We run a robot-combat team that tours schools and club events. We need a small radio-controlled combat robot with a spinning saw, to fight and to demonstrate in the antweight class.

1. Quantity: five a year. The first must be at an event soon, so we can't wait for or pay for special tooling.
2. Class limits: no more than 150 g ready to fight, and it must go into a 4 inch (101.6 mm) cube, tilted if need be.
3. We make the flat lid ourselves. Allow 5 g for it with its screws, give it a level seat, and tell us which holes it needs.
4. Driving speed: at least 0.6 m/s, turning on the spot.
5. Saw: at least 40 m/s at the tooth tips, reaching 10 mm or more ahead of the body. It must strike below 8 mm from the floor, even when the nose lifts under a hard start.
6. A tooth that snags puts 300 N on the saw, from ahead or across. The robot must fight on afterwards.
7. Bouts last three minutes. One charge must give nine minutes of mixed running.
8. Arenas are indoors, up to 30 °C, with panel joints that step up to 0.5 mm.
9. Safety: power must be cut from outside with the robot on its wheels and the hand at least 40 mm from the saw. A light shows when it is live. The saw must be held mechanically outside the arena. If the radio link is lost, saw and wheels must lose drive.
10. A worn saw must be changed in the pits with hand tools in five minutes.
11. Cost: aim for 250 euros a robot, bought parts included.
12. The maker is a general prototype shop with machining, sheet metal, printing, woodwork and electronics benches, and outside suppliers for castings, mouldings, treatments and hobby parts.

The designer's answer:

**What 150 g and 300 N leave room for**

The snag load is about 200 times the robot's weight, so load paths must be short. It acts about 25 mm from the spindle, which is 7.5 N·m. No motor of this size resists that, so the blow comes from the energy in the blade and the motor only refills it.

A strike also throws every loose mass about. The 16.5 g battery sees 300 × 16.5/148 = 33 N.

**A flat saw under the nose**

A vertical saw is the first alternative. A toothed 57.5 mm steel disc 0.8 mm thick has an inertia of about 5.0e-6 kg m². At 17,000 rpm (1,780 rad/s) and a turn on the spot of 16 rad/s, it makes a gyroscopic moment of 0.14 N·m. The robot's weight over half its track resists with 1.45 N × 0.043 m = 0.06 N·m, so a wheel would lift in every fast turn. A horizontal saw spins about the turning axis and avoids this.

Placed under the nose, the blade lies 3.2 to 4.0 mm above the floor and reaches 11 mm ahead of the body. Two wheels and the saw's own nut carry the robot. A tail skid 1.7 mm above the floor limits nose lift to under 3 degrees, which keeps the blade's top below 7.2 mm.

**Saw drive: direct, with its own bearing**

A belt would need a second shaft and pulleys, and there is no mass for them. A bought 1806 outrunner hangs under the nose plate and drives the blade directly. At 2,300 rpm per volt and 7.4 V it turns at 17,000 rpm unloaded, or 51 m/s at the tips. Its controller is limited to 6 A, about 0.025 N·m, which would bring the blade to speed in roughly 0.4 s before losses.

The motor alone can't take a strike. The blade lies 11.7 mm below its lower bearing, so 300 N bends the 3 mm spindle with 3.5 N·m, or 1,300 MPa. I therefore put a 10 x 15 x 4 mm ball bearing on the blade hub, 4.8 mm above the blade from middle to middle. With the thin nose plate taken as a hinge 18.6 mm above that bearing, it carries 300 × (1 + 4.8/18.6) = 377 N against a static rating of 435 N. About 77 N is left for the motor and plate.

The bearing sits in a printed carrier, spigoted into the motor's well. Its load presses on the plastic with 377/(15 × 3.2) = 7.9 MPa.

**Blade, hub and nut**

The blade is laser cut from hard spring steel. Its bore is ground to 10 mm and fits a 9.97 mm spigot. An offset of 0.1 mm at full speed would shake the robot with 4 N, nearly three times its weight; this fit allows 0.015 mm and 0.6 N.

Two 2.5 mm pins drive the blade. If they took the whole 7.5 N·m, each would carry 395 N, or 80 MPa in shear.

The hub is turned from 7075 aluminium and weighs 2.4 g. In steel it would add 4 g and break the class limit. One stainless nut clamps the blade and slides on the floor. Its left-hand thread tightens under the floor's drag. At the hexagon's flats the dome is 0.58 mm above the floor, so it rides over a 0.5 mm joint.

**Wheels and gearmotors**

The tyres carry about three quarters of the weight, 1.1 N. With a friction coefficient of 0.8 they slip at 1.1 × 0.8/2 × 0.016 = 0.007 N·m per wheel. The N20 gearmotor gives 0.02 N·m steadily and 0.092 at stall. At 420 rpm a 32 mm wheel runs at 0.70 m/s.

Each gearbox stands against a lip in the side wall's window. A printed bracket holds it there and clamps the motor on its bed. The wheels press onto the D shafts.

**A printed body, light inside**

Five a year won't pay for a mould, and a body milled from aluminium would have about 2.6 times the density of plastic. The tub is printed floor down, with three-bead skins and a 30% core. It comes to about 32 g against 39 g solid, and those 7 g decide whether the robot makes the class.

The material is ABS. I estimate that the saw motor warms by 45 K in a bout, so the nose may reach 75 °C in a 30 °C hall. PLA would soften there. Vents in the well and carrier let the spinning bell draw air through. The other printed pieces use the same material and machines, which helps the price, as do stock motors, wheels and bearing.

The guards stand 2.6 mm outside the wheels' outer faces, fore and aft. The well leaves 2 mm round the bell. Two 3 mm ribs stop the battery in a strike; at 1.2 mm thick their roots would see about 47 MPa, more than printed ABS bears.

**Power, wires and safe handling**

A two-cell 300 mAh pack lies on foam across the rear. A printed clamp holds it and carries the two circuit boards. The most the robot draws is 6 A for the saw plus two stalled wheels at 0.9 A, 7.8 A in all, through a 9 A plug and a 10 A fuse.

A screw switch behind a hole in the tail wall cuts the positive lead before every load. A hex key reaches it from behind, 51 mm from the nearest tooth. A red light beside it is fed from the switched side.

The saw's throttle goes straight from receiver to controller, which stops driving and brakes the saw when the pulses end. The processor handles only the wheels, and a watchdog puts their bridge on standby. A turned steel lock screw, kept with the pit tools, goes down through a boss in the bay's floor and locks the saw. A plain pin would fall out when the robot is tipped, so 4 mm of M2 thread hold the screw in a brass insert, on which its 2.5 mm stem stops. Its 1.5 mm end reaches 15 mm below the stem and stands between two teeth, 27.4 mm from the spindle. There the motor's 0.025 N·m pushes with 0.9 N, 9.4 mm below the insert, which bends the end with 26 MPa.

All wires lie below the deck and none crosses a moving joint. The phase leads leave the well through a notch under the nose plate.

**Assembly and pit work**

The lock's insert, set with heat, goes in first, then the tail skid, gearmotors, brackets and wheels. The harness, soldered on the bench, follows with switch, light, fuse and controller. Then come the battery, and the clamp with its boards. The saw motor is screwed to the nose plate and lowered into its well, and the carrier goes on from below.

The carrier is warmed to 60 °C before the hub and bearing slide in, so that the ring finds its height without loading the motor's bearings. The carrier's bore is roughened first, and the ring's outer face gets a thin film of slow epoxy, kept off the shields; the saw doesn't run until it has set. The motor screws get their last turn before it cools, and are then locked one at a time with a threadlocker made for plastics. Blade and nut follow, and the joined battery plug is laid in last. To change a blade, hold the hub by its flats and undo the nut.

**Check against the brief**

The saw's brake, the delay of its stall cut-out and the bond at the hub bearing have yet to be tested; all three hold up the robot's release, as does a new bearing carrier.

1. Five a year, no tooling: met; the made pieces are printed, cut, machined or etched. The first one's date isn't shown; lead times have to be worked out.
2. Mass: 148 g estimated with lid, to be weighed; the margin is only 2 g. Cube: met, but only tilted. The robot is 104.8 mm long, 98 wide and 32 high, and pitched at 45 degrees it needs (104.8 + 32)/√2 = 97 mm.
3. Lid: met. Four 1.8 mm pilot holes take 2.2 mm screws, 62.5 mm apart in front and 73 mm apart at the rear, with the rows 42.5 mm apart. The lid needs four 2.4 mm holes to match and a 3 mm hole over the lock boss, 2.7 mm behind the front row and 15.3 mm right of the middle, and must stop short of the wheels and the saw motor's screws, which stand above its seat.
4. Driving: 0.70 m/s by calculation, and a motor for each wheel to turn on the spot; both to be tested.
5. Saw: reach and height met, at 11 mm against 10 and 7.2 mm against 8. Tip speed is 51 m/s, and 46 at the 6.6 V cut-off, both unloaded; to be measured.
6. Strike: not met with the nose at 75 °C, where the bearing's bond tears; cold, to be tested. The hub bearing has 15% in hand, where 50% is usual for shocks; a stronger one is needed if its races dent.
7. Running time: 12 W for nine minutes is 1.8 Wh from a 2.2 Wh pack. The 12 W is an estimate; to be tested.
8. Floor joints: met with the robot level, with 0.08 mm to spare at a new nut, to be changed before its tip wears that much; to be tested with the wheels on a joint. Heat: by the estimate of 75 °C not met at the hub bearing, where the carrier's shrink fit has let go and a strike overloads the bond that alone holds the ring; the rest to be tested.
9. Switch distance: met, 51 mm against 40. Light: met. Lock: its boss and insert are drawn, but the lock screw isn't in the model yet and must be added; it is to stand between two teeth, and its thread holds it when the robot is tipped. Loss of signal: to be tested, as the wheel program hasn't yet run on its board.
10. Blade change: one nut; time to be tested.
11. Price: not costed; the parts list must be priced before release. Printed pieces and stock drives serve it.

Of the weak spots, two have a cure and a third has half of one. Left to itself the saw would coast down, so its controller is set to brake it when the throttle closes or the pulses end; the run-down time, and whether the left-hand nut stays tight, are to be tested. Held stalled at 6 A, its motor would soften the nose, so the controller also cuts the drive on a stall, after a delay to be found by test. If the carrier gets to 54 °C in a bout, its grip on the bearing goes: from 20 to 75 °C its bore would grow 15 × 55 × 7.8e-5 = 0.064 mm more than the steel ring, and the shrink fit is only 0.04 mm. The ring is therefore bonded in as well, with an epoxy that holds at 75 °C. Closing the other 0.024 mm pulls on the bond with about 1.6 MPa, and a strike adds 377/(2π × 7.5 × 3.2) = 2.5 MPa on the side that the ring is pushed away from. That makes 4.1 MPa, and I count on only 3 MPa on roughened ABS, so by this sum a strike at 75 °C tears the bond. The carrier must therefore be made of aluminium, whose bore would grow only 15 × 55 × 1.1e-5 = 0.009 mm more than the ring. At its present size that adds about 2.4 g, more than the margin, so it must also be thinned, its fit worked out anew and the joint tested warm. A worn bearing then costs a new carrier, and so does a new saw motor, since the ring can't find its height again. The fourth stays open: the wheels are open to a hit from the side. The tub needs guards across them, within the mass limit, or the team must agree to bare wheels, which it has yet to be asked.

design.py (build123d, millimetres) builds the pieces and their assembly, and ends with product, the parts list, where each made piece names the folder of its shop programs. Its other words: bodies: what moves as one, the first standing still; joins: how the copies of a body hold; joints: a tree, each at 0 in the pose drawn; stops: copies that meet at the end of a range; rolls: how it runs on the floor; cables: drawn only; order: each copy with the way it comes from, and how far; show: about six seconds of the product at work; along: threaded on before the wire is fixed; yearly: how many are made in a year; spec: the ratings, loads, sizes and flows of such a product; drives: what moves each axis. Part 1 of 2:

FILE: design.py
"""Antweight combat robot: two driven wheels and an undercutting saw. The nose points to -x, the axle lies over the origin."""
import math
from itertools import accumulate

from build123d import *


UP = (Align.CENTER, Align.CENTER, Align.MIN)
DOWN = (Align.CENTER, Align.CENTER, Align.MAX)
AHEAD = (Align.MAX, Align.CENTER, Align.CENTER)
BEHIND = (Align.MIN, Align.CENTER, Align.CENTER)

# Axes
WHEEL_D, WHEEL_W, WHEEL_FACE, SHAFT_PROUD = 32, 7, 46.4, 0.2
AXLE_Z = WHEEL_D / 2
SAW_X = -38.5

# Tub
TUB_Z, DECK_Z, WALL, EDGE, BED_EDGE = 8.5, 28, 4, 0.5, 0.4
FLOOR = 1.3
NOSE_TIP, NOSE_R, FLANK_R, BLEND = -56, 22, 30, 67
GUARD_Y, GUARD_R, GUARD_REAR, GUARD_REAR_R, ARCH_R, ARCH_Z = 49, 2.5, 22.3, 1.5, 21, 18
SIDE_Y, TAIL_X, TAIL_Y, TAIL_R = 36.5, 37.5, 30.5, 4
BAY_FRONT, BAY_R, MOUTH_Y = -20, 5, 22.5
LID_FRONT, LID_REAR, LID_BOSS_D, LID_PILOT, LID_DEEP = (-18.5, 31.25), (24, 36.5), 6, 1.8, 8
WELL_D, WELL_WALL, NOSE_WALL = 27, 1.2, 2.4  # the motor's well and the pockets beside it
POCKET_FRONT, BULKHEAD_X, RIB, LEAD_NOTCH = -36, -22.3, 1.2, (7, 3)
VENT, VENT_ANGLE = (16, 8, 4), 55  # the spinning bell draws air from the bay over the windings
LOCK_R, LOCK_ANGLE, LOCK_HOLE, LOCK_BOSS_D, LOCK_Z = 27.4, 34, 1.7, 6, 17  # a lock screw, held by an M2 insert in this boss, puts its 1.5 mm end between two teeth; it is a pit tool
TAIL_SPACER_D, TAIL_SPACER_BORE, TAIL_SPACER_L, TAIL_SCREW_D, TAIL_SCREW_L = 4, 2.4, 5, 2.2, 13  # the screw's head is the tail skid, which stops the nose rearing
FLOOR_Z, BAY_Y, BAY_REAR, NOSE_X = TUB_Z + FLOOR, SIDE_Y - WALL, TAIL_X - WALL, NOSE_TIP + NOSE_R

# Nose plate
PLATE_T, PLATE_REAR, SEAM_Y, SEAM_GAP, SEAM_R, PLATE_EDGE = 2, -19.7, 21.2, 0.2, 0.8, 0.3
NOSE_SCREW, NOSE_SCREW_L, NOSE_HEAD = (-40.2, 16.75), 10, 4
MOUNT_PCD, MOUNT_SCREW_L, SHAFT_HOLE = 15, 5, 6.2
PLATE_Z = DECK_Z - PLATE_T

# M2 screws and nuts
M2, M2_CLEAR, M2_PITCH, CAP_D, CAP_H, PAN_D, PAN_H, NUT_AF, NUT_H = 2, 2.2, 0.4, 3.8, 2, 4, 1.6, 4, 1.6
NUT_COLLAR, PILOT, SCREW_L = 0.6, 1.7, 6  # the lock nut's nylon collar; pilot for a thread formed in plastic
INSERT_D, INSERT_L, SPOT_FACE_D = 3, 4, 4.4

# N20 gearmotor
N20_W, N20_H, N20_GEARS, N20_CAN, N20_CAP = 12, 10, 9, 15, 1.2
N20_PLATE, N20_MIDDLE, N20_BOSS, N20_HOLES, N20_TAGS = 0.8, 5.2, (3.9, 0.6), 9, 7
SHAFT_D, SHAFT_FLAT, SHAFT_L, SHAFT_ROUND = 3, 2.5, 10, 1.2
FLAT_Y = SHAFT_FLAT - SHAFT_D / 2
GEARBOX_Y = WHEEL_FACE + SHAFT_PROUD - SHAFT_L

# Motor bracket
BRACKET_L, BRACKET_WALL, BRACKET_PLAY, BRACKET_R, BRACKET_Y = 13.5, 1.6, 0.2, 3, 18.7
EAR_X, EAR_W, EAR_H, EAR_R, NUT_PLAY, NUT_SEAT = 9.9, 6.4, 4.5, 1, 0.1, 1.6  # the nuts sit deep: the screws pass their nylon rings and end inside the pockets
BRACKET_NIP, END_FLOAT = 0.3, 0.1  # the feet stand clear of the floor, so that the screws clamp the motor on its bed
LIP_W, LIP_T, LIP_NOTCH = 16, 1.4, 7  # a lip across the lower half of each window stops the gearbox's face
EAR_Y, BRACKET_Z, WINDOW_PLAY = BRACKET_Y + EAR_W / 2, FLOOR_Z + BRACKET_NIP, 0.2

# Push-on wheel, 32 x 7
RIM_D, RIM_GROOVE, RIM_GROOVE_DEEP, RIM_WALL = 27, 3, 0.8, 1.6
SPOKES, SPOKE_W, WINDOW_IN, WINDOW_OUT, WINDOW_R, WHEEL_POSES = 3, 4.4, 3.8, 10.2, 1.6, (186, 212)
WHEEL_DISH, WHEEL_BOSS_D, SHAFT_GRIP = 3, 6, 0.04
TREAD_RIBS, TREAD_GROOVE, TREAD_DEEP, TREAD_SEAM, TYRE_SHOULDER = 56, 0.6, 0.35, 0.3, 0.8

# Weapon motor, size 1806
BASE_D, BASE_H, TUBE_D, TUBE_H = 21, 3.2, 8, 12
BEARING_D, BEARING_W, SPINDLE_D = 6, 2.5, 3
STATOR_D, STATOR_H, STATOR_Z, STATOR_TEETH, COIL_END = 18, 6, 5, 12, 1.3
BELL_D, BELL_WALL, BELL_Z, BELL_TOP, BELL_H, MAGNETS, AIR_GAP = 23, 0.9, 4, 2, 15, 14, 0.25
STUD_D, STUD_PITCH, STUD_L, STUD_PLAIN = 5, 0.8, 10.4, 4
SEAT_R, SERRATIONS, SERRATION_L, SERRATION = 4, 24, 2, 0.4

# Blade, hub and skid nut
BLADE_D, BLADE_TEETH, TOOTH_ROOT, GULLET_R, BLADE_POSE = 57.5, 30, 24.9, 0.8, 6
BLADE_T, BEVEL_LAND, BEVEL_ANGLE = 0.8, 0.3, 45
BLADE_BORE, SPIGOT_PLAY = 10, 0.03  # a ground bore on a turned spigot keeps the blade in balance
DRIVE_PIN_D, DRIVE_PIN_L, DRIVE_PIN_R, DRIVE_PIN_HOLE, DRIVE_PIN_CLEAR = 2.5, 3, 9.5, 2.48, 2.7  # the pins pass right through the blade, outside the nut
HUB_D, HUB_H, HUB_BORE, HUB_EDGE, SPIGOT_H = 24, 7, 5.02, 0.3, 0.7
HUB_FLANGE, HUB_AF, HUB_SHOULDER_D, HUB_SHOULDER = 1.7, 15, 11.2, 0.7  # flats for a thin spanner
COLLAR_D, COLLAR_L, COLLAR_HOLE, COLLAR_DEEP = 6.6, 2.6, 6.8, 3  # the nut's collar carries its thread on into the hub
SKID_AF, SKID_TIP_D, SKID_DOME_R = 13, 7, 8  # left-hand thread, which the floor's drag tightens
HUB_Z = PLATE_Z - BELL_H
BLADE_Z = HUB_Z - HUB_H - BLADE_T
SKID_H = BLADE_Z

# Hub bearing, size 6700, in its carrier under the well: it takes a strike into the tub, 5 mm from the blade
SUPPORT_BORE, SUPPORT_D, SUPPORT_W, SUPPORT_RING_D, JOURNAL_GRIP, SEAT_GRIP = 10, 15, 4, 11.3, 0.01, 0.04
CARRIER_D, CARRIER_T, CARRIER_SPIGOT, CARRIER_PLAY, CARRIER_EAR_D = 30, 2, 1.5, 0.3, 6.4
CARRIER_VENTS, CARRIER_VENT_D, CARRIER_VENT_PCD = 12, 2.8, 21.6
JOURNAL_D, JOURNAL_L, CARRIER_Z = SUPPORT_BORE + JOURNAL_GRIP, HUB_H - HUB_FLANGE - HUB_SHOULDER, TUB_Z - CARRIER_T

# Battery, in a pocket of ribs under a clamp that carries the boards
BATTERY, BATTERY_AT = (19.5, 47, 9), (23.5, -5)
BATTERY_PAD, STACK_PAD, ESC_PAD, PAD_R = (16, 42, 1), (14, 22, 0.5), (10, 18, 1), 1.5
PAD_SQUEEZE, BATTERY_PLAY, END_RIB_H, LOW_RIB_H, LOW_RIB_L, LOW_RIB_Y = 0.3, 0.2, 7, 3.2, 4, 15.5
LOW_RIB_T, END_STOP_H = 3, 5  # stout ribs ahead of the pack, and a stop that runs to the side wall under its leads, hold it in a strike
CLAMP_T, CLAMP_W, CLAMP_Y, CLAMP_LEG_D, CLAMP_LEG_Y, CLAMP_SCREW_L = 1.2, 24, 7, 6.4, 3, 5
TONGUE_W, TONGUE_L, TONGUE_PLAY = 9.5, 2, 0.2  # the clamp's rear edge hooks into the tail wall
BATTERY_Z = FLOOR_Z + BATTERY_PAD[2] - PAD_SQUEEZE
BATTERY_TOP, BATTERY_FRONT = BATTERY_Z + BATTERY[2], BATTERY_AT[0] - BATTERY[0] / 2
CLAMP_LEG = (BATTERY_FRONT - BATTERY_PLAY - CLAMP_LEG_D / 2, CLAMP_LEG_Y)

# Weapon controller, switch, power light and fuse
ESC, ESC_Y, SHRINK = (6, 22, 13), -6, 0.15
PHASE_PLUG, PHASE_PITCH, PHASE_PIN_D, PHASE_PIN_L, PHASE_KEY = (3, 4.5, 9), 3, 1.5, 3, 0.8
SWITCH, SWITCH_Y, SWITCH_HOLES, SWITCH_TAGS, KEY_HOLE = (11, 10, 6.4), 25.8, (7.2, 6.2), 8, 3.4  # keyed through the tail wall, with the robot on its wheels
SWITCH_THREAD, SWITCH_HEAD, SWITCH_SEAT, TAG_W, TAG_T, TAG_H = 2.5, 4.5, 3.2, 3, 0.6, 2.4
LIGHT_Y, LIGHT_Z, LIGHT_PROUD = 39, 17, 1.8  # its dome stands out of the right rear guard, beside the switch
LIGHT_D, LIGHT_L, LIGHT_RIM_D, LIGHT_RIM, LIGHT_LEG, LIGHT_PLAY = 3, 5.2, 3.8, 1, 4, 0.2
FUSE_AT, FUSE_D, FUSE_L, FUSE_BED, FUSE_PLAY = (-11.2, -1.5), 3.2, 11, 0.6, 0.2  # sleeved with both its joints, and bedded in a trough on the floor
CAPACITOR_D, CAPACITOR_L, CAPACITOR_Y, CAPACITOR_Z = 5, 11, -13, 19.5
SPLICE_AT, SPLICE_D, SPLICE_L = (-9.3, 3, 21), 4, 7
ESC_X, SWITCH_Z, FUSE_Z = BULKHEAD_X + ESC_PAD[2] + ESC[0] / 2, FLOOR_Z + SWITCH[1] / 2, FLOOR_Z + FUSE_BED + FUSE_D / 2

# Boards; both have their origin in the middle of the drive board's two pin rows
PITCH, PIN, PIN_HOLE, PIN_OUT, HEADER_BACK, SOLDER_TAIL = 2.54, 0.64, 1, 6, 0.5, 0.8
STACK_AT, BOARD_W, BOARD_T, BOARD_R = (22.5, 5.7), 19, 0.8, 0.8  # boards, plugs and wires lie tucked under the deck, as they must for a lid
BOARD_NEAR, DRIVE_FAR, LOGIC_FAR = -13.6, 11.2, 25
ROW_X, ROW = 3 * PITCH, [(3.5 - k) * PITCH for k in range(8)]
BOARD_HOLE_D, BOARD_HOLE_Y = 1.6, -11.4
BRIDGE, BRIDGE_AT, BRIDGE_LIFT = (5.6, 7.8, 1.4), (0, -3.3), 0.1  # SSOP-24
LEAD_PITCH, LEAD_SPAN, LEAD_W, LEAD_T, LEAD_FOOT = 0.65, 7.6, 0.25, 0.15, 0.6
# The logic board, its receiver and the pins between the boards
SERVO_ROW, SERVO_BACK, SERVO_LIFT = [23.3 - k * PITCH for k in range(4)], 2.8, 2.8
RECEIVER, RECEIVER_AT = (10, 11, 0.8), (4, 18)
RECEIVER_PINS = [(RECEIVER_AT[0] + 3.8, RECEIVER_AT[1] + (k - 1.5) * PITCH) for k in range(4)]
PROGRAM_PADS = [(-2.8, 23.2), (-2.8, 20.7)]
# The clear sleeve
SLEEVE_FRONT, SLEEVE_HIGH, SLEEVE_LOW, SLEEVE_GRIP = -6, 6.2, 5, 0.2
LOGIC_Z = BATTERY_TOP + CLAMP_T + STACK_PAD[2] + SHRINK
DRIVE_Z = LOGIC_Z + BOARD_T + PITCH

# Plugs
PLUG_L, CONTACT, CONTACT_L = 14, 1.7, 11
SOCKET_AT, SOCKET_TAIL, SHROUD, POLE_PITCH = (18.8, -27.6, 24.7), (8.5, 2.8, 4.4), (8.5, 4.4, 6), 2
BATTERY_PLUG, PLUG_FLANGE = (6, 3.2, 4.8), 0.6
BALANCE, BALANCE_AT, BALANCE_LEAN = (6, 7, 3), (29.2, -20.6, 23.6), -45
BOARD_PLUG, BOARD_PLUG_AT, BOARD_SOCKET, BOARD_PITCH, BOARD_PLUG_IN = (6.2, 5, 2.4), (-9, 10.3, 17), (7.4, 6, 3.6), 1.5, 3
PLUG_X = STACK_AT[0] - ROW_X - HEADER_BACK - PITCH
PLUG_Z = DRIVE_Z - PITCH / 2


def polar(r, angle):
    return r * math.cos(math.radians(angle)), r * math.sin(math.radians(angle))


def both(x, y):
    return [(x, y), (x, -y)]


def near(vertices, *places):
    return [min(vertices, key=lambda v: math.dist((v.X, v.Y), place)) for place in places]


EARS = [(x, y) for x in (-EAR_X, EAR_X) for y in (-EAR_Y, EAR_Y)]
SWITCH_SCREWS = [(s * SWITCH_HOLES[0] / 2, s * SWITCH_HOLES[1] / 2) for s in (-1, 1)]
MOUNT_SCREWS = [polar(MOUNT_PCD / 2, 45 + 90 * k) for k in range(4)]
DRIVE_PINS = both(0, DRIVE_PIN_R)
CARRIER_SCREWS = both(NOSE_SCREW[0] - SAW_X, NOSE_SCREW[1])
LOCK_AT = (SAW_X + polar(LOCK_R, LOCK_ANGLE)[0], polar(LOCK_R, LOCK_ANGLE)[1])
TAIL_SKID = Location((TAIL_X - WALL / 2, 0, TUB_Z), (180, 0, 0))
# On the tail wall's inner face, z pointing into the bay; and on the right rear guard's slanted face, z pointing out
SWITCH_SEAT_AT = Plane((BAY_REAR, SWITCH_Y, SWITCH_Z), x_dir=(0, 1, 0), z_dir=(-1, 0, 0)).location
GUARD_SLOPE = (TAIL_X - GUARD_REAR) / (GUARD_Y - TAIL_Y)
LIGHT_AT = Plane((TAIL_X - (LIGHT_Y - TAIL_Y) * GUARD_SLOPE, LIGHT_Y, LIGHT_Z), x_dir=(0, 0, 1), z_dir=(1, GUARD_SLOPE, 0)).location * Pos(0, 0, LIGHT_PROUD - LIGHT_L)


def hull_outline():
    """The body from above: round nose, hollow flanks, guards and tapered tail."""
    dx, dy = polar(1, 180 - BLEND)
    blend = (NOSE_X + NOSE_R * dx, NOSE_R * dy)
    flank = (NOSE_X + (NOSE_R + FLANK_R) * dx, (NOSE_R + FLANK_R) * dy)
    guard = (flank[0] + math.sqrt(FLANK_R**2 - (GUARD_Y - flank[1]) ** 2), GUARD_Y)
    with BuildSketch() as outline:
        with BuildLine():
            ThreePointArc((blend[0], -blend[1]), (NOSE_TIP, 0), blend)
            for s in (1, -1):
                RadiusArc((blend[0], s * blend[1]), (guard[0], s * guard[1]), -s * FLANK_R)
                Polyline((guard[0], s * GUARD_Y), (GUARD_REAR, s * GUARD_Y), (TAIL_X, s * TAIL_Y))
            Line(*both(TAIL_X, TAIL_Y))
        make_face()
        fillet(near(outline.vertices(), *both(*guard)), GUARD_R)
        fillet(near(outline.vertices(), *both(GUARD_REAR, GUARD_Y)), GUARD_REAR_R)
        fillet(near(outline.vertices(), *both(TAIL_X, TAIL_Y)), TAIL_R)
    return outline.sketch


def plate_field(gap=0):
    """What lies ahead of the nose plate's rear edge and its two slanted seams."""
    run, y = PLATE_REAR - NOSE_TIP + 1, SEAM_Y + gap * math.sqrt(2)
    with BuildSketch() as field:
        Polygon((PLATE_REAR, -y), (PLATE_REAR, y), (PLATE_REAR - run, y + run), (PLATE_REAR - run, -y - run), align=None)
    return field.sketch


def make_tub():
    outline, seat = hull_outline(), plate_field(SEAM_GAP)
    with BuildPart() as tub:
        with BuildSketch(Plane.XY.offset(TUB_Z)):
            add(outline)
        extrude(amount=DECK_Z - TUB_Z)
        for s in (1, -1):  # wheel arches
            with Locations(Location((0, s * SIDE_Y, ARCH_Z), (-s * 90, 0, 0))):
                Cylinder(ARCH_R, GUARD_Y, align=UP, mode=Mode.SUBTRACT)
        chamfer(tub.faces().sort_by(Axis.Z)[-1].edges(), EDGE)
        chamfer(tub.faces().sort_by(Axis.Z)[0].edges(), BED_EDGE)
        with BuildSketch(Plane.XY.offset(PLATE_Z)):
            add(seat)
        extrude(amount=PLATE_T, mode=Mode.SUBTRACT)

        with BuildSketch(Plane.XY.offset(FLOOR_Z)) as bay:
            with Locations((BAY_FRONT, 0)):
                Rectangle(BAY_REAR - BAY_FRONT, 2 * BAY_Y, align=(Align.MIN, Align.CENTER))
            fillet(bay.vertices().group_by(Axis.X)[-1], BAY_R)
            with Locations(*both(*LID_FRONT)):
                Circle(LID_BOSS_D / 2, mode=Mode.SUBTRACT)
        extrude(amount=DECK_Z, mode=Mode.SUBTRACT)
        with BuildSketch(Plane.XY.offset(FLOOR_Z)):  # the bay runs on under the nose plate
            with Locations((POCKET_FRONT, 0)):
                Rectangle(BAY_FRONT - POCKET_FRONT, 2 * MOUTH_Y, align=(Align.MIN, Align.CENTER))
            with Locations(*both(NOSE_X + (NOSE_R + FLANK_R) * polar(1, 180 - BLEND)[0], polar(NOSE_R + FLANK_R, BLEND)[1])):
                Circle(FLANK_R + NOSE_WALL, mode=Mode.SUBTRACT)
            with Locations((SAW_X, 0)):
                Circle(WELL_D / 2 + WELL_WALL, mode=Mode.SUBTRACT)
        extrude(amount=DECK_Z, mode=Mode.SUBTRACT)
        with Locations((BULKHEAD_X, ESC_Y, FLOOR_Z)):  # bulkhead that carries the weapon controller
            Box(RIB, ESC_PAD[1], PLATE_Z - VENT[2] - FLOOR_Z, align=(Align.MAX, Align.CENTER, Align.MIN))
            with Locations((0, -ESC_Y)):
                Box(BULKHEAD_X - SAW_X, LEAD_NOTCH[0], PLATE_Z - VENT[2] - FLOOR_Z, align=(Align.MAX, Align.CENTER, Align.MIN))
        with Locations((SAW_X, 0, TUB_Z)):
            Cylinder(WELL_D / 2, DECK_Z, align=UP, mode=Mode.SUBTRACT)
        with Locations((SAW_X, 0, PLATE_Z)):  # notch for the phase leads
            Box(PLATE_REAR - SAW_X, LEAD_NOTCH[0], LEAD_NOTCH[1], align=(Align.MIN, Align.CENTER, Align.MAX), mode=Mode.SUBTRACT)
            with Locations(Rot(0, 0, -VENT_ANGLE), Rot(0, 0, VENT_ANGLE)):
                Box(*VENT, align=(Align.MIN, Align.CENTER, Align.MAX), mode=Mode.SUBTRACT)
        corners = [edge for edge in tub.edges().filter_by(Axis.Z) if edge.center().Z > PLATE_Z and edge.center().X < PLATE_REAR]
        fillet([edge for edge in corners if abs(abs(edge.center().Y) - SEAM_Y) < 2 * SEAM_R], SEAM_R)

        with BuildSketch(Plane.XY.offset(TUB_Z)):  # lips
            with Locations(*both(0, GEARBOX_Y)):
                Rectangle(LIP_W, 2 * LIP_T)
        extrude(amount=AXLE_Z - TUB_Z)
        with Locations((0, 0, AXLE_Z - N20_H / 2)):  # windows for the N20's 12 x 10 gearbox
            Box(N20_W + 2 * WINDOW_PLAY, 2 * GEARBOX_Y, N20_H + WINDOW_PLAY, align=UP, mode=Mode.SUBTRACT)
        with Locations((0, 0, AXLE_Z)):
            Cylinder(LIP_NOTCH / 2, 2 * GUARD_Y, rotation=(90, 0, 0), mode=Mode.SUBTRACT)
        with BuildSketch(Plane.XY.offset(FLOOR_Z)):  # motor beds
            with Locations(*both(0, (BRACKET_Y + BAY_Y) / 2)):
                Rectangle(N20_H - 2 * RIB, BAY_Y - BRACKET_Y)
        extrude(amount=AXLE_Z - N20_H / 2 - FLOOR_Z)

        end = (BATTERY[1] + RIB) / 2 + BATTERY_PLAY
        with Locations((BAY_REAR, BATTERY_AT[1] + end, FLOOR_Z)):  # the battery's pocket
            Box(BATTERY_PAD[0], RIB, END_RIB_H, align=(Align.MAX, Align.CENTER, Align.MIN))
        with Locations((BATTERY_FRONT, -BAY_Y, FLOOR_Z)):
            Box(LOW_RIB_L, BAY_Y + BATTERY_AT[1] - BATTERY[1] / 2 - BATTERY_PLAY, END_STOP_H, align=Align.MIN)
        with Locations(*[(x, y, FLOOR_Z) for x, y in both(BATTERY_FRONT - BATTERY_PLAY, LOW_RIB_Y)]):
            Box(LOW_RIB_T, LOW_RIB_L, LOW_RIB_H, align=(Align.MAX, Align.CENTER, Align.MIN))
        with Locations((BAY_REAR, CLAMP_Y, BATTERY_TOP + CLAMP_T)):  # slot for the clamp's tongue
            Box(TONGUE_L + TONGUE_PLAY, TONGUE_W + 2 * TONGUE_PLAY, CLAMP_T + TONGUE_PLAY, align=(Align.MIN, Align.CENTER, Align.MAX), mode=Mode.SUBTRACT)
        with Locations((*FUSE_AT, FLOOR_Z)):  # the fuse's trough
            Box(FUSE_D + FUSE_PLAY + 2 * RIB, FUSE_L - 2 * RIB, FUSE_Z - FLOOR_Z, align=UP)
        with Locations((*FUSE_AT, FUSE_Z)):
            Cylinder((FUSE_D + FUSE_PLAY) / 2, FUSE_L, rotation=(90, 0, 0), mode=Mode.SUBTRACT)
        with Locations((*LOCK_AT, TUB_Z)):
            Cylinder(LOCK_BOSS_D / 2, LOCK_Z - TUB_Z, align=UP)
        with Locations((*LOCK_AT, LOCK_Z)):
            CounterBoreHole(LOCK_HOLE / 2, INSERT_D / 2, INSERT_L, LOCK_Z - TUB_Z)

        with Locations((BAY_REAR, SWITCH_Y, FLOOR_Z)):  # the switch's seat, squared out of the bay's corner
            Box(SWITCH[2], SWITCH[0] + 2 * WINDOW_PLAY, SWITCH[1] + WINDOW_PLAY, align=(Align.MAX, Align.CENTER, Align.MIN), mode=Mode.SUBTRACT)
        with Locations(SWITCH_SEAT_AT):
            Hole(KEY_HOLE / 2, WALL)
            with Locations(*[Location((x, y, -WALL), (180, 0, 0)) for x, y in SWITCH_SCREWS]):
                CounterBoreHole(M2_CLEAR / 2, SPOT_FACE_D / 2, PAN_H, WALL)
        with Locations(LIGHT_AT * Pos(0, 0, LIGHT_RIM)):  # the light's rim stops on a shoulder
            Cylinder((LIGHT_D + LIGHT_PLAY) / 2, LIGHT_L, align=UP, mode=Mode.SUBTRACT)
            Cylinder((LIGHT_RIM_D + 2 * LIGHT_PLAY) / 2, 3 * LIGHT_LEG, align=DOWN, mode=Mode.SUBTRACT)

        with Locations(*[(x, y, FLOOR_Z) for x, y in (*EARS, CLAMP_LEG)]):
            Hole(M2_CLEAR / 2, FLOOR)
        with Locations(*[(x, y, DECK_Z) for x, y in both(*LID_FRONT) + both(*LID_REAR)]):
            Hole(LID_PILOT / 2, LID_DEEP)
        with Locations(*[(x, y, PLATE_Z) for x, y in both(*NOSE_SCREW)]):  # for the nose plate above and the carrier below
            Hole(PILOT / 2, PLATE_Z - TUB_Z)
        with Locations(TAIL_SKID):
            Hole(PILOT / 2, TAIL_SCREW_L - TAIL_SPACER_L + 1)
    return tub.part


def make_nose_plate():
    outline, field = hull_outline(), plate_field()
    with BuildPart() as plate:
        with BuildSketch() as plan:
            add(outline)
            add(field, mode=Mode.INTERSECT)
            fillet(plan.vertices().sort_by(Axis.X)[-4:], SEAM_R)
        extrude(amount=PLATE_T)
        chamfer(plate.edges().group_by(Axis.Z)[-1], EDGE)
        chamfer(plate.edges().group_by(Axis.Z)[0], PLATE_EDGE)
        with Locations((SAW_X, 0, PLATE_T)):
            Hole(SHAFT_HOLE / 2)
            with PolarLocations(MOUNT_PCD / 2, 8):
                Hole(M2_CLEAR / 2)
        with Locations(*[(x, y, PLATE_T) for x, y in both(*NOSE_SCREW)]):
            CounterSinkHole(M2_CLEAR / 2, NOSE_HEAD / 2, counter_sink_angle=90)
    return plate.part


def make_bearing_carrier():
    """z = 0 is its underside; the spigot stands in the tub's well."""
    with BuildPart() as carrier:
        with BuildSketch():
            Circle(CARRIER_D / 2)
            with Locations((CARRIER_SCREWS[0][0], 0)):
                SlotCenterToCenter(2 * NOSE_SCREW[1], CARRIER_EAR_D, rotation=90)
        extrude(amount=CARRIER_T)
        Cylinder((WELL_D - CARRIER_PLAY) / 2, CARRIER_T + CARRIER_SPIGOT, align=UP)
        chamfer(carrier.edges().group_by(Axis.Z)[-1], PLATE_EDGE)
        Hole((SUPPORT_D - SEAT_GRIP) / 2)
        chamfer(carrier.faces().sort_by(Axis.Z)[0].inner_wires()[0].edges(), PLATE_EDGE)
        with PolarLocations(CARRIER_VENT_PCD / 2, CARRIER_VENTS):
            Hole(CARRIER_VENT_D / 2)
        with Locations(*[Location((x, y, 0), (180, 0, 0)) for x, y in CARRIER_SCREWS]):
            CounterSinkHole(M2_CLEAR / 2, NOSE_HEAD / 2, counter_sink_angle=90)
    return carrier.part


def make_battery_clamp():
    """z = 0 lies on the battery. The leg stands on the floor, drawn down by one screw from below."""
    leg = BATTERY_TOP - FLOOR_Z
    with BuildPart() as clamp:
        with BuildSketch() as plan:
            with Locations((BAY_REAR - TONGUE_PLAY, CLAMP_Y)):
                RectangleRounded(BAY_REAR - TONGUE_PLAY - CLAMP_LEG[0], CLAMP_W, PAD_R, align=(Align.MAX, Align.CENTER))
                Rectangle(TONGUE_L + TONGUE_PLAY, TONGUE_W, align=(Align.MIN, Align.CENTER))
            chamfer(plan.vertices().group_by(Axis.X)[-1], EDGE)
        extrude(amount=CLAMP_T)
        chamfer(clamp.faces().sort_by(Axis.X)[-1].edges().sort_by(Axis.Z)[-1], BED_EDGE)
        with Locations((*CLAMP_LEG, CLAMP_T)):
            Cylinder(CLAMP_LEG_D / 2, leg + CLAMP_T, align=DOWN)
        with Locations(Location((*CLAMP_LEG, -leg), (180, 0, 0))):
            Hole(INSERT_D / 2, INSERT_L + 1)
    return clamp.part


def make_motor_bracket():
    """z = 0 is under its feet; y runs outward from its inner end. Its step holds the gearbox against the tub's lip."""
    inside, roof = N20_W + 2 * BRACKET_PLAY, AXLE_Z + N20_H / 2 - BRACKET_Z
    step_y = GEARBOX_Y - N20_GEARS - END_FLOAT - BRACKET_Y
    with BuildPart() as bracket:
        Box(inside + 2 * BRACKET_WALL, BRACKET_L, roof + BRACKET_WALL, align=(Align.CENTER, Align.MIN, Align.MIN))
        fillet(bracket.edges().filter_by(Axis.Y).group_by(Axis.Z)[-1], BRACKET_R)
        with BuildSketch():
            with Locations((0, EAR_W / 2)):
                RectangleRounded(2 * EAR_X + EAR_W, EAR_W, EAR_R)
        extrude(amount=EAR_H)
        with BuildSketch(Plane.XZ):  # saddle over the N20's can: 12 mm round, 10 over the flats
            with Locations((0, AXLE_Z - BRACKET_Z)):
                Circle(inside / 2)
                Rectangle(inside, N20_H, mode=Mode.INTERSECT)
            Rectangle(inside, AXLE_Z - BRACKET_Z, align=(Align.CENTER, Align.MIN))
        extrude(amount=-BRACKET_L, mode=Mode.SUBTRACT)
        with Locations((0, step_y, 0)):  # room for the gearbox
            Box(inside, BRACKET_L, roof, align=(Align.CENTER, Align.MIN, Align.MIN), mode=Mode.SUBTRACT)
        with BuildSketch(Plane.XY.offset(EAR_H)):
            with Locations((-EAR_X, EAR_W / 2), (EAR_X, EAR_W / 2)):
                RegularPolygon((NUT_AF + NUT_PLAY) / 2, 6, major_radius=False, rotation=30)
        extrude(amount=NUT_SEAT - EAR_H, mode=Mode.SUBTRACT)
        with Locations((-EAR_X, EAR_W / 2, EAR_H), (EAR_X, EAR_W / 2, EAR_H)):
            Hole(M2_CLEAR / 2, EAR_H)
    return bracket.part


def tooth_corners():
    """Each tooth's tip and the root at the foot of its radial face, anticlockwise."""
    return [(polar(BLADE_D / 2, 360 * k / BLADE_TEETH), polar(TOOTH_ROOT, 360 * k / BLADE_TEETH)) for k in range(BLADE_TEETH)]


def tooth_backs():
    """The bevelled back of each tooth, from the gullet to a little past the tip."""
    corners, backs = tooth_corners(), []
    for (_, root), (tip, _) in zip(corners, corners[1:] + corners[:1]):
        way = (Vector(tip) - Vector(root)).normalized()
        backs.append((Vector(root) + way * 2 * GULLET_R, Vector(tip) + way * 2 * GULLET_R))
    return backs


def blade_outline():
    with BuildSketch() as outline:
        Polygon(*[corner for tooth in tooth_corners() for corner in tooth], align=None)
        fillet(near(outline.vertices(), *[root for _, root in tooth_corners()]), GULLET_R)
    return outline.sketch


def blade_face(bore=BLADE_BORE):
    """The toothed outline, with the bore and the holes for the two drive pins."""
    outline = blade_outline()
    with BuildSketch() as face:
        add(outline)
        Circle(bore / 2, mode=Mode.SUBTRACT)
        with Locations(*DRIVE_PINS):
            Circle(DRIVE_PIN_CLEAR / 2, mode=Mode.SUBTRACT)
    return face.sketch


def make_saw_blade():
    face = blade_face()
    rise = BLADE_T - BEVEL_LAND
    run = rise / math.tan(math.radians(BEVEL_ANGLE))
    with BuildPart() as blade:
        with BuildSketch():
            add(face)
        extrude(amount=BLADE_T)
        backs = tooth_backs()
        with BuildSketch(*[Plane(start, x_dir=Vector(0, 0, 1).cross(end - start), z_dir=end - start) for start, end in backs]):
            Polygon((-run / 2, BEVEL_LAND - rise / 2), (2 * run, BLADE_T + rise), (-run / 2, BLADE_T + rise), align=None)
        extrude(amount=(backs[0][1] - backs[0][0]).length, mode=Mode.SUBTRACT)
    return blade.part


def make_blade_hub():
    """z = 0 is clamped on the bell's serrated seat. The journal runs in the hub bearing; the spigot centres the blade and two pins drive it."""
    with BuildPart() as hub:
        with Locations((0, 0, HUB_H)):
            Cylinder(HUB_D / 2, HUB_FLANGE, align=DOWN)
        Cylinder(JOURNAL_D / 2, HUB_H, align=UP)
        chamfer(hub.edges().group_by(Axis.Z)[0] + hub.edges().group_by(Axis.Z)[-1], HUB_EDGE)
        with Locations((0, 0, JOURNAL_L)):
            Cylinder(HUB_SHOULDER_D / 2, HUB_SHOULDER, align=UP)
        with Locations((0, 0, HUB_H)):
            Cylinder((BLADE_BORE - SPIGOT_PLAY) / 2, SPIGOT_H, align=UP)
        Box(HUB_AF, HUB_D, HUB_H + SPIGOT_H, align=UP, mode=Mode.INTERSECT)
        with Locations((0, 0, HUB_H + SPIGOT_H)):
            CounterBoreHole(HUB_BORE / 2, COLLAR_HOLE / 2, COLLAR_DEEP)
            with Locations(*DRIVE_PINS):
                Hole(DRIVE_PIN_HOLE / 2)
    return hub.part


def skid_dome():
    """The dome as (r, z): from the flat tip out past the hexagon's corners."""
    r = SKID_AF / math.sqrt(3) + 0.5
    return (SKID_TIP_D / 2, SKID_H), (r, SKID_H - SKID_DOME_R + math.sqrt(SKID_DOME_R**2 - (r - SKID_TIP_D / 2) ** 2))


def make_skid_nut():
    """z = 0 clamps the blade; the dome slides on the floor."""
    tip, rim = skid_dome()
    with BuildPart() as nut:
        with BuildSketch(Plane.XZ):
            with BuildLine():
                Polyline(tip, (0, SKID_H), (0, 0), (rim[0], 0), rim)
                RadiusArc(tip, rim, SKID_DOME_R)
            make_face()
        revolve(axis=Axis.Z)
        with BuildSketch():
            RegularPolygon(SKID_AF / 2, 6, major_radius=False)
        extrude(amount=SKID_H, mode=Mode.INTERSECT)
        Cylinder(COLLAR_D / 2, COLLAR_L, align=DOWN)
        Hole(STUD_D / 2)
    return nut.part


def foam_pad(size):
    with BuildPart() as pad:
        with BuildSketch():
            RectangleRounded(size[0], size[1], PAD_R)
        extrude(amount=size[2])
    return pad.part


def make_battery_pad():
    return foam_pad(BATTERY_PAD)


def make_board_pad():
    return foam_pad(STACK_PAD)


def make_controller_pad():
    return foam_pad(ESC_PAD)


REAR_PINS = [(ROW_X, y) for y in ROW]
SUPPLY_PADS, MOTOR_PINS, FRONT_PINS = ([(-ROW_X, y) for y in part] for part in (ROW[:2], ROW[2:6], ROW[6:]))
SERVO_PINS = [(-ROW_X, y) for y in SERVO_ROW]
BOARD_HOLES = [(x, BOARD_HOLE_Y) for x in (-ROW_X + 0.5, ROW_X - 0.5)]


def bare_board(far, pins, holes=()):
    with BuildPart() as board:
        with BuildSketch():
            with Locations((0, (BOARD_NEAR + far) / 2)):
                RectangleRounded(BOARD_W, far - BOARD_NEAR, BOARD_R)
            with Locations(*pins):
                Circle(PIN_HOLE / 2, mode=Mode.SUBTRACT)
            for hole in holes:
                with Locations(hole):
                    Circle(BOARD_HOLE_D / 2, mode=Mode.SUBTRACT)
        extrude(amount=BOARD_T)
    return board.part


def make_drive_board():
    return bare_board(DRIVE_FAR, REAR_PINS + SUPPLY_PADS + MOTOR_PINS + FRONT_PINS, BOARD_HOLES)


def make_logic_board():
    return bare_board(LOGIC_FAR, REAR_PINS + FRONT_PINS + SERVO_PINS + RECEIVER_PINS + PROGRAM_PADS)


# ---- Bought: gearmotor. The gearbox's front lies on z = 0, the shaft points to +z.

def make_gearbox():
    with BuildPart() as gearbox:
        with Locations(*[(0, 0, -z) for z in (0, N20_MIDDLE, N20_GEARS - N20_PLATE)]):
            Box(N20_W, N20_H, N20_PLATE, align=DOWN)
        with Locations(*[(s * (N20_W / 2 - 1.6), -s * (N20_H / 2 - 1.6)) for s in (-1, 1)]):
            Cylinder(1.2, N20_GEARS, align=DOWN)  # posts
        Cylinder(N20_BOSS[0] / 2, N20_BOSS[1], align=UP)  # output bush
        Hole(SHAFT_D / 2 + 0.03, N20_MIDDLE + N20_PLATE)
        with Locations((-N20_HOLES / 2, 0), (N20_HOLES / 2, 0)):
            Hole(0.8, N20_PLATE)
    return gearbox.part


def make_gear_train():
    with BuildPart() as train:
        for x, y, d, z in ((3.4, 2.1, 4.8, -4.9), (-3.4, -2.1, 4.8, -4.1), (3.4, 2.1, 4.2, -7.1), (-3.4, -2.1, 4.2, -7.9)):
            with BuildSketch(Plane((x, y, z))):
                Circle(d / 2)
                with PolarLocations(d / 2, 16):
                    Rectangle(0.6, 0.35, mode=Mode.SUBTRACT)
            extrude(amount=0.7)
        for top, bottom in ((N20_PLATE, N20_MIDDLE), (N20_MIDDLE + N20_PLATE, N20_GEARS - N20_PLATE)):
            with Locations((3.4, 2.1, -top), (-3.4, -2.1, -top)):
                Cylinder(0.9, bottom - top, align=DOWN)  # pinions
    return train.part


def make_output_shaft():
    with BuildPart() as shaft:
        with Locations((0, 0, SHAFT_L)):
            Cylinder(SHAFT_D / 2, SHAFT_L + N20_MIDDLE + N20_PLATE, align=DOWN)
        chamfer(shaft.edges().group_by(Axis.Z)[-1], 0.2)
        with Locations((0, FLAT_Y, SHAFT_ROUND)):
            Box(SHAFT_D, SHAFT_D, SHAFT_L, align=(Align.CENTER, Align.MIN, Align.MIN), mode=Mode.SUBTRACT)
        with BuildSketch(Plane.XY.offset(-N20_PLATE - 0.1)):  # last gear
            Circle(3)
            with PolarLocations(3, 20):
                Rectangle(0.7, 0.4, mode=Mode.SUBTRACT)
        extrude(amount=-2)
    return shaft.part


def make_motor_can():
    with BuildPart() as can:
        with BuildSketch(Plane.XY.offset(-N20_GEARS)):
            Circle(N20_W / 2)
            Rectangle(N20_W, N20_H, mode=Mode.INTERSECT)
        extrude(amount=N20_CAP - N20_CAN)
    return can.part


def make_brush_cap():
    with BuildPart() as cap:
        with BuildSketch(Plane.XY.offset(-N20_GEARS - N20_CAN)):
            Circle(N20_W / 2)
            Rectangle(N20_W, N20_H, mode=Mode.INTERSECT)
        extrude(amount=N20_CAP)
        with Locations((0, 0, -N20_GEARS - N20_CAN)):
            Cylinder(2.5, 1.2, align=DOWN)  # rear bush
            with Locations((-N20_TAGS / 2, 0), (N20_TAGS / 2, 0)):
                Box(0.3, 1.5, 2, align=DOWN)  # solder tags
    return cap.part


# ---- Bought: wheel

def rim_line(d):
    """The rim's grooved face at diameter d, as (r, z) about the wheel's middle plane."""
    r, flank = d / 2, RIM_GROOVE / 2 - RIM_GROOVE_DEEP
    return [(r, -WHEEL_W / 2), (r, -RIM_GROOVE / 2), (r - RIM_GROOVE_DEEP, -flank), (r - RIM_GROOVE_DEEP, flank), (r, RIM_GROOVE / 2), (r, WHEEL_W / 2)]


def make_wheel_hub():
    """The outer face looks to +z."""
    boss_end = GEARBOX_Y + SHAFT_ROUND - WHEEL_FACE + WHEEL_W / 2
    dish, bore = WHEEL_DISH - WHEEL_W / 2, SHAFT_D - SHAFT_GRIP
    with BuildPart() as hub:
        with BuildSketch(Plane.XZ):
            inner = RIM_D / 2 - RIM_WALL
            Polygon((0, boss_end), (WHEEL_BOSS_D / 2, boss_end), (WHEEL_BOSS_D / 2, dish), (inner, dish), (inner, -WHEEL_W / 2), *rim_line(RIM_D), (0, WHEEL_W / 2), align=None)
        revolve(axis=Axis.Z)
        chamfer(hub.edges().group_by(Axis.Z)[-1], PLATE_EDGE)
        with BuildSketch() as windows:
            Circle(WINDOW_OUT)
            Circle(WINDOW_IN, mode=Mode.SUBTRACT)
            with PolarLocations(0, SPOKES, 90):
                Rectangle(RIM_D, SPOKE_W, align=(Align.MIN, Align.CENTER), mode=Mode.SUBTRACT)
            fillet(windows.vertices(), WINDOW_R)
        extrude(amount=WHEEL_W, both=True, mode=Mode.SUBTRACT)
        with BuildSketch():  # D bore for the N20 shaft: 3 mm, 2.5 over the flat
            Circle(bore / 2)
            with Locations((0, FLAT_Y - SHAFT_GRIP / 2)):
                Rectangle(bore, bore, align=(Align.CENTER, Align.MIN), mode=Mode.SUBTRACT)
        extrude(amount=WHEEL_W, both=True, mode=Mode.SUBTRACT)
        chamfer(hub.faces().sort_by(Axis.Z)[0].inner_wires()[0].edges(), PLATE_EDGE)
    return hub.part


def make_tyre():
    with BuildPart() as tyre:
        with BuildSketch(Plane.XZ) as section:
            Polygon((WHEEL_D / 2, -WHEEL_W / 2), (WHEEL_D / 2, WHEEL_W / 2), *rim_line(RIM_D)[::-1], align=None)
            fillet(section.vertices().group_by(Axis.X)[-1], TYRE_SHOULDER)
        revolve(axis=Axis.Z)
        with BuildSketch():
            with PolarLocations(WHEEL_D / 2 - TREAD_DEEP + TREAD_GROOVE, TREAD_RIBS, 180 / TREAD_RIBS):
                SlotOverall(2 * TREAD_GROOVE, TREAD_GROOVE)
        extrude(amount=WHEEL_W, both=True, mode=Mode.SUBTRACT)
        with BuildSketch():  # seam round the middle of the tread
            Circle(WHEEL_D)
            Circle(WHEEL_D / 2 - TREAD_DEEP / 2, mode=Mode.SUBTRACT)
        extrude(amount=TREAD_SEAM / 2, both=True, mode=Mode.SUBTRACT)
    return tyre.part


# ---- Bought: weapon motor. Its mounting face lies on z = 0, the stud points to +z.

def make_motor_base():
    with BuildPart() as base:
        with BuildSketch():
            Circle(BASE_D / 2)
            with PolarLocations(BASE_D / 2, 3, 90, 270):
                Circle(4, mode=Mode.SUBTRACT)  # vents between the arms; the leads leave on the fourth side
            with Locations(*MOUNT_SCREWS):
                Circle(M2 / 2, mode=Mode.SUBTRACT)
        extrude(amount=BASE_H)
        Cylinder(TUBE_D / 2, TUBE_H, align=UP)
        Hole(BEARING_D / 2 - 0.5)
        with Locations((0, 0, 0), (0, 0, TUBE_H - BEARING_W)):
            Cylinder(BEARING_D / 2, BEARING_W, align=UP, mode=Mode.SUBTRACT)
    return base.part


def make_motor_bearings():
    with BuildPart() as bearings:
        with Locations((0, 0, 0), (0, 0, TUBE_H - BEARING_W)):
            Cylinder(BEARING_D / 2, BEARING_W, align=UP)
        Hole(SPINDLE_D / 2 + 0.02)
    return bearings.part


def make_stator():
    with BuildPart() as stator:
        with BuildSketch(Plane.XY.offset(STATOR_Z)):
            Circle(STATOR_D / 2)
            with PolarLocations(STATOR_D / 2, STATOR_TEETH, 180 / STATOR_TEETH):
                Rectangle(7, 0.8, mode=Mode.SUBTRACT)
            Circle(TUBE_D / 2, mode=Mode.SUBTRACT)
        extrude(amount=STATOR_H)
        with BuildSketch(Plane.XY.offset(STATOR_Z - COIL_END)):  # coils
            with PolarLocations(6.7, STATOR_TEETH):
                RectangleRounded(3, 2, 0.5)
        extrude(amount=STATOR_H + 2 * COIL_END)
    return stator.part


def make_magnets():
    with BuildPart() as magnets:
        with BuildSketch(Plane.XY.offset(STATOR_Z - 0.5)):
            Circle(BELL_D / 2 - BELL_WALL)
            Circle(STATOR_D / 2 + AIR_GAP, mode=Mode.SUBTRACT)
            with PolarLocations(BELL_D / 2 - BELL_WALL, MAGNETS):
                Rectangle(4, 0.7, mode=Mode.SUBTRACT)
        extrude(amount=STATOR_H + 1)
    return magnets.part


def make_bell():
    with BuildPart() as bell:
        with Locations((0, 0, BELL_Z)):
            Cylinder(BELL_D / 2, BELL_H - BELL_Z, align=UP)
        chamfer(bell.edges().group_by(Axis.Z)[-1], 1.5)
        with Locations((0, 0, BELL_Z)):
            Cylinder(BELL_D / 2 - BELL_WALL, BELL_H - BELL_TOP - BELL_Z, align=UP, mode=Mode.SUBTRACT)
        with Locations((0, 0, BELL_H)):
            with PolarLocations(7.5, 6):
                Hole(2, BELL_TOP)  # vents
            with PolarLocations(SEAT_R, SERRATIONS):  # the serrated seat bites into the hub and drives it
                Box(SERRATION_L, SERRATION, SERRATION, rotation=(45, 0, 0), mode=Mode.SUBTRACT)
            Cylinder(STUD_D / 2, STUD_L, align=UP)
        chamfer(bell.edges().group_by(Axis.Z)[-1], 0.4)
        Cylinder(SPINDLE_D / 2, BELL_H, align=UP)
        with Locations((0, 0, TUBE_H + 0.05)):
            Cylinder(SPINDLE_D / 2 + 0.6, BELL_TOP, align=UP)  # shoulder at the bearing
    return bell.part


def make_shaft_screw():
    with BuildPart() as screw:
        Cylinder(SPINDLE_D / 2, 0.05, align=DOWN)
        with Locations((0, 0, -0.05)):
            Cylinder(2.5, 0.7, align=DOWN)
            Cylinder(1.9, 2.1, align=DOWN)
        fillet(screw.edges().group_by(Axis.Z)[0], 0.7)
        with BuildSketch(Plane.XY.offset(-1)):
            RegularPolygon(0.9, 6, major_radius=False)
        extrude(amount=-2, mode=Mode.SUBTRACT)
    return screw.part


# ---- Bought: hub bearing

def make_hub_bearing_inner():
    with BuildPart() as ring:
        Cylinder(SUPPORT_RING_D / 2, SUPPORT_W, align=UP)
        Hole(SUPPORT_BORE / 2)
    return ring.part


def make_hub_bearing_outer():
    """The outer ring, with balls and shields."""
    with BuildPart() as ring:
        Cylinder(SUPPORT_D / 2, SUPPORT_W, align=UP)
        chamfer(ring.edges().filter_by(GeomType.CIRCLE), 0.15)
        with Locations((0, 0, SUPPORT_W), Rot(180, 0, 0)):
            CounterBoreHole(SUPPORT_RING_D / 2 + 0.05, SUPPORT_D / 2 - 0.7, 0.2)
    return ring.part


# ---- Bought: electrics

def make_battery():
    with BuildPart() as battery:
        Box(*BATTERY, align=UP)
        fillet(battery.edges().filter_by(Axis.Y), 1.5)
        chamfer(battery.edges().group_by(Axis.Y)[0] + battery.edges().group_by(Axis.Y)[-1], 0.5)
    return battery.part


def make_controller():
    """Board, switches and processor of the weapon controller, as they lie in its sleeve."""
    thick, wide = ESC[0] - 2 * SHRINK, ESC[2] - 2 * SHRINK
    with BuildPart() as esc:
        Box(1, ESC[1], wide)
        with Locations(*[(0, y, z) for y in (-5, -1.5) for z in (-4, 0, 4)]):
            Box(thick, 3.3, 3.3, align=Align.CENTER)
        with Locations((0, 4, 0)):
            Box(thick, 5, 5)
        with Locations((0, ESC[1] / 2, 0)):
            Box(thick, 3, wide - 2, align=(Align.CENTER, Align.MAX, Align.CENTER))  # capacitors and lead pads
        with Locations((0, -ESC[1] / 2, 0)):  # socket for the phase plug
            Box(thick - 1, PHASE_PIN_L + 0.5, PHASE_PLUG[2] + 1, align=(Align.CENTER, Align.MIN, Align.CENTER))
            with Locations(*[Location((0, 0, k * PHASE_PITCH), (90, 0, 0)) for k in (-1, 0, 1)]):
                Hole(PHASE_PIN_D / 2 - 0.01, PHASE_PIN_L + 0.2)
            with Locations((PHASE_PLUG[0] / 2, 0, PHASE_PITCH / 2)):
                Box(PHASE_KEY, PHASE_PIN_L, PHASE_KEY + 0.2, align=(Align.MAX, Align.MIN, Align.CENTER), mode=Mode.SUBTRACT)
    return esc.part


def make_phase_plug():
    """Its face lies on y = 0; pins and key point to +y."""
    with BuildPart() as plug:
        Box(*PHASE_PLUG, align=(Align.CENTER, Align.MAX, Align.CENTER))
        chamfer(plug.edges().filter_by(Axis.Y), 0.4)
        with Locations(*[Location((0, 0, k * PHASE_PITCH), (-90, 0, 0)) for k in (-1, 0, 1)]):
            Cylinder(PHASE_PIN_D / 2, PHASE_PIN_L, align=UP)
        chamfer(plug.edges().group_by(Axis.Y)[-1], 0.3)
        with Locations((PHASE_PLUG[0] / 2 - 0.1, 0, PHASE_PITCH / 2)):
            Box(PHASE_KEY - 0.2, PHASE_PIN_L - 0.5, PHASE_KEY, align=(Align.MAX, Align.MIN, Align.CENTER))
    return plug.part


def make_controller_sleeve():
    with BuildPart() as sleeve:
        with BuildSketch(Plane.XZ):
            RectangleRounded(ESC[0], ESC[2], 0.7 + SHRINK)
            RectangleRounded(ESC[0] - 2 * SHRINK, ESC[2] - 2 * SHRINK, 0.7, mode=Mode.SUBTRACT)
        extrude(amount=ESC[1] / 2, both=True)
    return sleeve.part


def make_switch_contacts():
    """Two bent strips: solder tags above, and below the faces that the screw's head bridges."""
    inner, outer, top = (SWITCH_TAGS - TAG_T) / 2, (SWITCH_TAGS + TAG_T) / 2, SWITCH[2] + TAG_H
    with BuildPart() as contacts:
        with BuildSketch(Plane.XZ):
            start, back = SWITCH_THREAD / 2 + 0.2, SWITCH_SEAT + TAG_T
            Polygon((start, SWITCH_SEAT), (outer, SWITCH_SEAT), (outer, top), (inner, top), (inner, back), (start, back), align=None)
            mirror(about=Plane.YZ)
        extrude(amount=TAG_W / 2, both=True)
    return contacts.part


def make_switch_body():
    contacts = make_switch_contacts()
    with BuildPart() as body:
        Box(*SWITCH, align=UP)
        fillet(body.edges().filter_by(Axis.Z), 1)
        add(contacts, mode=Mode.SUBTRACT)
        Cylinder(SWITCH_HEAD / 2 + 0.15, SWITCH_SEAT, align=UP, mode=Mode.SUBTRACT)
        Hole(SWITCH_THREAD / 2)
        with Locations(*SWITCH_SCREWS):
            Hole(M2 / 2)
    return body.part

def make_switch_screw():
    with BuildPart() as screw:
        with Locations((0, 0, SWITCH_SEAT)):
            Cylinder(SWITCH_HEAD / 2, 2, align=DOWN)
            Cylinder(SWITCH_THREAD / 2, 3, align=UP)
        with BuildSketch(Plane.XY.offset(SWITCH_SEAT - 2)):
            RegularPolygon(1, 6, major_radius=False)
        extrude(amount=1.3, mode=Mode.SUBTRACT)
    return screw.part


def make_power_light():
    with BuildPart() as led:
        Cylinder(LIGHT_RIM_D / 2, LIGHT_RIM, align=UP)
        Cylinder(LIGHT_D / 2, LIGHT_L, align=UP)
        fillet(led.edges().group_by(Axis.Z)[-1], LIGHT_D / 2 - 0.05)
        with Locations((-1.25, 0), (1.25, 0)):
            Box(0.5, 0.5, LIGHT_LEG, align=DOWN)
    return led.part


def make_splice():
    with BuildPart() as splice:
        with BuildSketch(Plane.XZ):
            SlotOverall(SPLICE_D, SPLICE_D * 0.7)
        extrude(amount=SPLICE_L / 2, both=True)
        chamfer(splice.edges().group_by(Axis.Y)[0] + splice.edges().group_by(Axis.Y)[-1], 0.4)
    return splice.part


def cartridge(d, length):
    """A round leaded part that lies along x."""
    with BuildPart() as body:
        Cylinder(d / 2, length, rotation=(0, 90, 0))
        fillet(body.edges().filter_by(GeomType.CIRCLE), 0.5)
    return body.part


def make_receiver():
    with BuildPart() as receiver:
        with Locations(RECEIVER_AT):
            Box(*RECEIVER, align=UP)
            with Locations((-1.5, 2.5), (-1.5, -2.5)):
                Box(4, 4, RECEIVER[2] + 0.8, align=UP)  # radio and processor
        with Locations(*[(x, y, -BOARD_T) for x, y in RECEIVER_PINS]):
            Box(PIN, PIN, BOARD_T + RECEIVER[2] + 0.5, align=UP)
    return receiver.part


def make_bridge_chip():
    with BuildPart() as chip:
        with Locations((0, 0, BRIDGE_LIFT)):
            Box(*BRIDGE, align=UP)
        chamfer(chip.edges().group_by(Axis.Z)[-1], 0.2)
    return chip.part


def make_bridge_leads():
    root, knee, top = BRIDGE[0] / 2, LEAD_SPAN / 2 - LEAD_FOOT, BRIDGE_LIFT + BRIDGE[2] / 2
    with BuildPart() as leads:
        with BuildSketch(*[Plane.XZ.offset((k - 5.5) * LEAD_PITCH) for k in range(12)]):
            Polygon((root, top), (root, top - LEAD_T), (knee - LEAD_T, top - LEAD_T), (knee - LEAD_T, 0), (LEAD_SPAN / 2, 0), (LEAD_SPAN / 2, LEAD_T), (knee, LEAD_T), (knee, top), align=None)
        extrude(amount=LEAD_W / 2, both=True)
        mirror(about=Plane.YZ)
    return leads.part


def header_bar(ways):
    """The bar of a 2.54 mm pin header, standing on z = 0, its pins along y."""
    with BuildPart() as bar:
        with GridLocations(0, PITCH, 1, ways):
            Box(PITCH, PITCH, PITCH, align=UP)
            Box(PIN, PIN, PITCH, align=UP, mode=Mode.SUBTRACT)
        with GridLocations(PITCH, PITCH, 2, ways - 1):
            Box(0.5, 0.5, PITCH, rotation=(0, 0, 45), align=UP, mode=Mode.SUBTRACT)
    return bar.part


def header_pins(ways):
    with BuildPart() as pins:
        with Locations((0, 0, -BOARD_T)), GridLocations(0, PITCH, 1, ways):
            Box(PIN, PIN, PITCH + 2 * BOARD_T + SOLDER_TAIL, align=UP)
    return pins.part


def angled_bar(back, lift=0):
    """The bar of a right-angle header, back from its legs; a raised one has a foot round them."""
    with BuildPart() as bar:
        with Locations((-back, 0, lift + PITCH / 2)), GridLocations(0, PITCH, 1, 4):
            Box(PITCH, PITCH, PITCH, align=AHEAD)
            Box(PITCH, PIN, PIN, align=AHEAD, mode=Mode.SUBTRACT)
        with Locations((-back, 0, lift + PITCH)), GridLocations(0, PITCH, 1, 3):
            Box(PITCH, 0.5, 0.5, rotation=(45, 0, 0), align=AHEAD, mode=Mode.SUBTRACT)
        if lift:
            with Locations((PITCH / 2, 0, lift / 2)):
                Box(back + PITCH, 4 * PITCH, lift, align=AHEAD)
            with GridLocations(0, PITCH, 1, 4):
                Box(PIN, PIN, lift, align=UP, mode=Mode.SUBTRACT)
    return bar.part


def angled_pins(back, lift=0):
    with BuildPart() as pins:
        with Locations((0, 0, -BOARD_T - SOLDER_TAIL)), GridLocations(0, PITCH, 1, 4):
            Box(PIN, PIN, SOLDER_TAIL + BOARD_T + lift + (PITCH + PIN) / 2, align=UP)
        with Locations((0, 0, lift + PITCH / 2)), GridLocations(0, PITCH, 1, 4):
            Box(back + PITCH + PIN_OUT, PIN, PIN, align=AHEAD)
    return pins.part


def plug_housing(ways):
    """A 2.54 mm crimp housing; its mouth lies at x = 0, the wires leave toward -x."""
    with BuildPart() as housing:
        Box(PLUG_L, ways * PITCH - 0.06, PITCH - 0.06, align=AHEAD)
        with GridLocations(0, PITCH, 1, ways):
            Box(1, 1, 1, align=AHEAD, mode=Mode.SUBTRACT)
            with Locations((-1, 0, 0)):
                Box(PLUG_L, CONTACT, CONTACT, align=AHEAD, mode=Mode.SUBTRACT)
            with Locations((-4, 0, PITCH / 2)):  # window and slits of the catch
                Box(1.6, CONTACT, 1, align=AHEAD, mode=Mode.SUBTRACT)
                with Locations(*both(0, CONTACT / 2 - 0.15)):
                    Box(5, 0.3, 0.4, align=AHEAD, mode=Mode.SUBTRACT)
    return housing.part


def plug_contacts(ways):
    with BuildPart() as contacts:
        with Locations((-1, 0, 0)), GridLocations(0, PITCH, 1, ways):
            Box(CONTACT_L, CONTACT, CONTACT, align=AHEAD)
            Box(PIN_OUT, PIN - 0.02, PIN - 0.02, align=AHEAD, mode=Mode.SUBTRACT)
    return contacts.part


def make_power_socket():
    with BuildPart() as socket:
        Box(*SOCKET_TAIL, align=AHEAD)
        Box(*SHROUD, align=BEHIND)
        chamfer(socket.edges().filter_by(Axis.X), 0.3)
        with Locations((SHROUD[0], 0, 0)):
            Box(BATTERY_PLUG[0], BATTERY_PLUG[1] - 0.02, BATTERY_PLUG[2] - 0.02, align=AHEAD, mode=Mode.SUBTRACT)
            with Locations((0, -SHROUD[1] / 2, 0)):
                Box(2.8, 2, 1.4, align=AHEAD, mode=Mode.SUBTRACT)  # keyway
    return socket.part


def make_battery_plug():
    with BuildPart() as plug:
        Box(*BATTERY_PLUG, align=AHEAD)
        Box(PLUG_FLANGE, BATTERY_PLUG[1], SHROUD[2], align=BEHIND)
        with Locations((0, -BATTERY_PLUG[1] / 2, 0)):
            Box(1, 0.8, 1.2, align=AHEAD)  # key
    return plug.part


def make_balance_plug():
    """The wires leave at y = 0, toward -y."""
    with BuildPart() as plug:
        Box(*BALANCE, align=(Align.CENTER, Align.MIN, Align.CENTER))
        Box(BALANCE[0] + 1.4, 0.8, BALANCE[2], align=(Align.CENTER, Align.MIN, Align.CENTER))
        with Locations(*[(s * (BALANCE[0] / 2 - 0.4), 0, BALANCE[2] / 2) for s in (-1, 1)]):
            Box(0.8, BALANCE[1] - 2, 0.6, align=(Align.CENTER, Align.MIN, Align.MIN))  # keys
        with GridLocations(POLE_PITCH, 0, 3, 1):
            with Locations((0, BALANCE[1], 0)):
                Box(0.8, 8, 0.8, mode=Mode.SUBTRACT)
            with Locations((0, BALANCE[1] - 1.6, BALANCE[2] / 2)):
                Box(1, 1.4, 1.2, mode=Mode.SUBTRACT)
    return plug.part


def make_board_plug():
    """The wires leave at y = 0, toward +y."""
    with BuildPart() as plug:
        Box(*BOARD_PLUG, align=(Align.CENTER, Align.MAX, Align.CENTER))
        Box(BOARD_SOCKET[0], PLUG_FLANGE, BOARD_PLUG[2], align=(Align.CENTER, Align.MAX, Align.CENTER))
        with Locations((0, 0, BOARD_PLUG[2] / 2)):
            Box(1, BOARD_PLUG[1] - 1, 0.5, align=(Align.CENTER, Align.MAX, Align.MIN))  # key
    return plug.part


def make_board_socket():
    """Its mouth lies at y = 0; the wires leave toward -y."""
    with BuildPart() as socket:
        Box(*BOARD_SOCKET, align=(Align.CENTER, Align.MAX, Align.CENTER))
        chamfer(socket.edges().filter_by(Axis.Y), 0.3)
        Box(BOARD_PLUG[0] - 0.02, BOARD_PLUG_IN, BOARD_PLUG[2] - 0.02, align=(Align.CENTER, Align.MAX, Align.CENTER), mode=Mode.SUBTRACT)
        Box(1.2, BOARD_PLUG_IN - 0.8, BOARD_SOCKET[2], align=(Align.CENTER, Align.MAX, Align.MIN), mode=Mode.SUBTRACT)  # keyway
    return socket.part
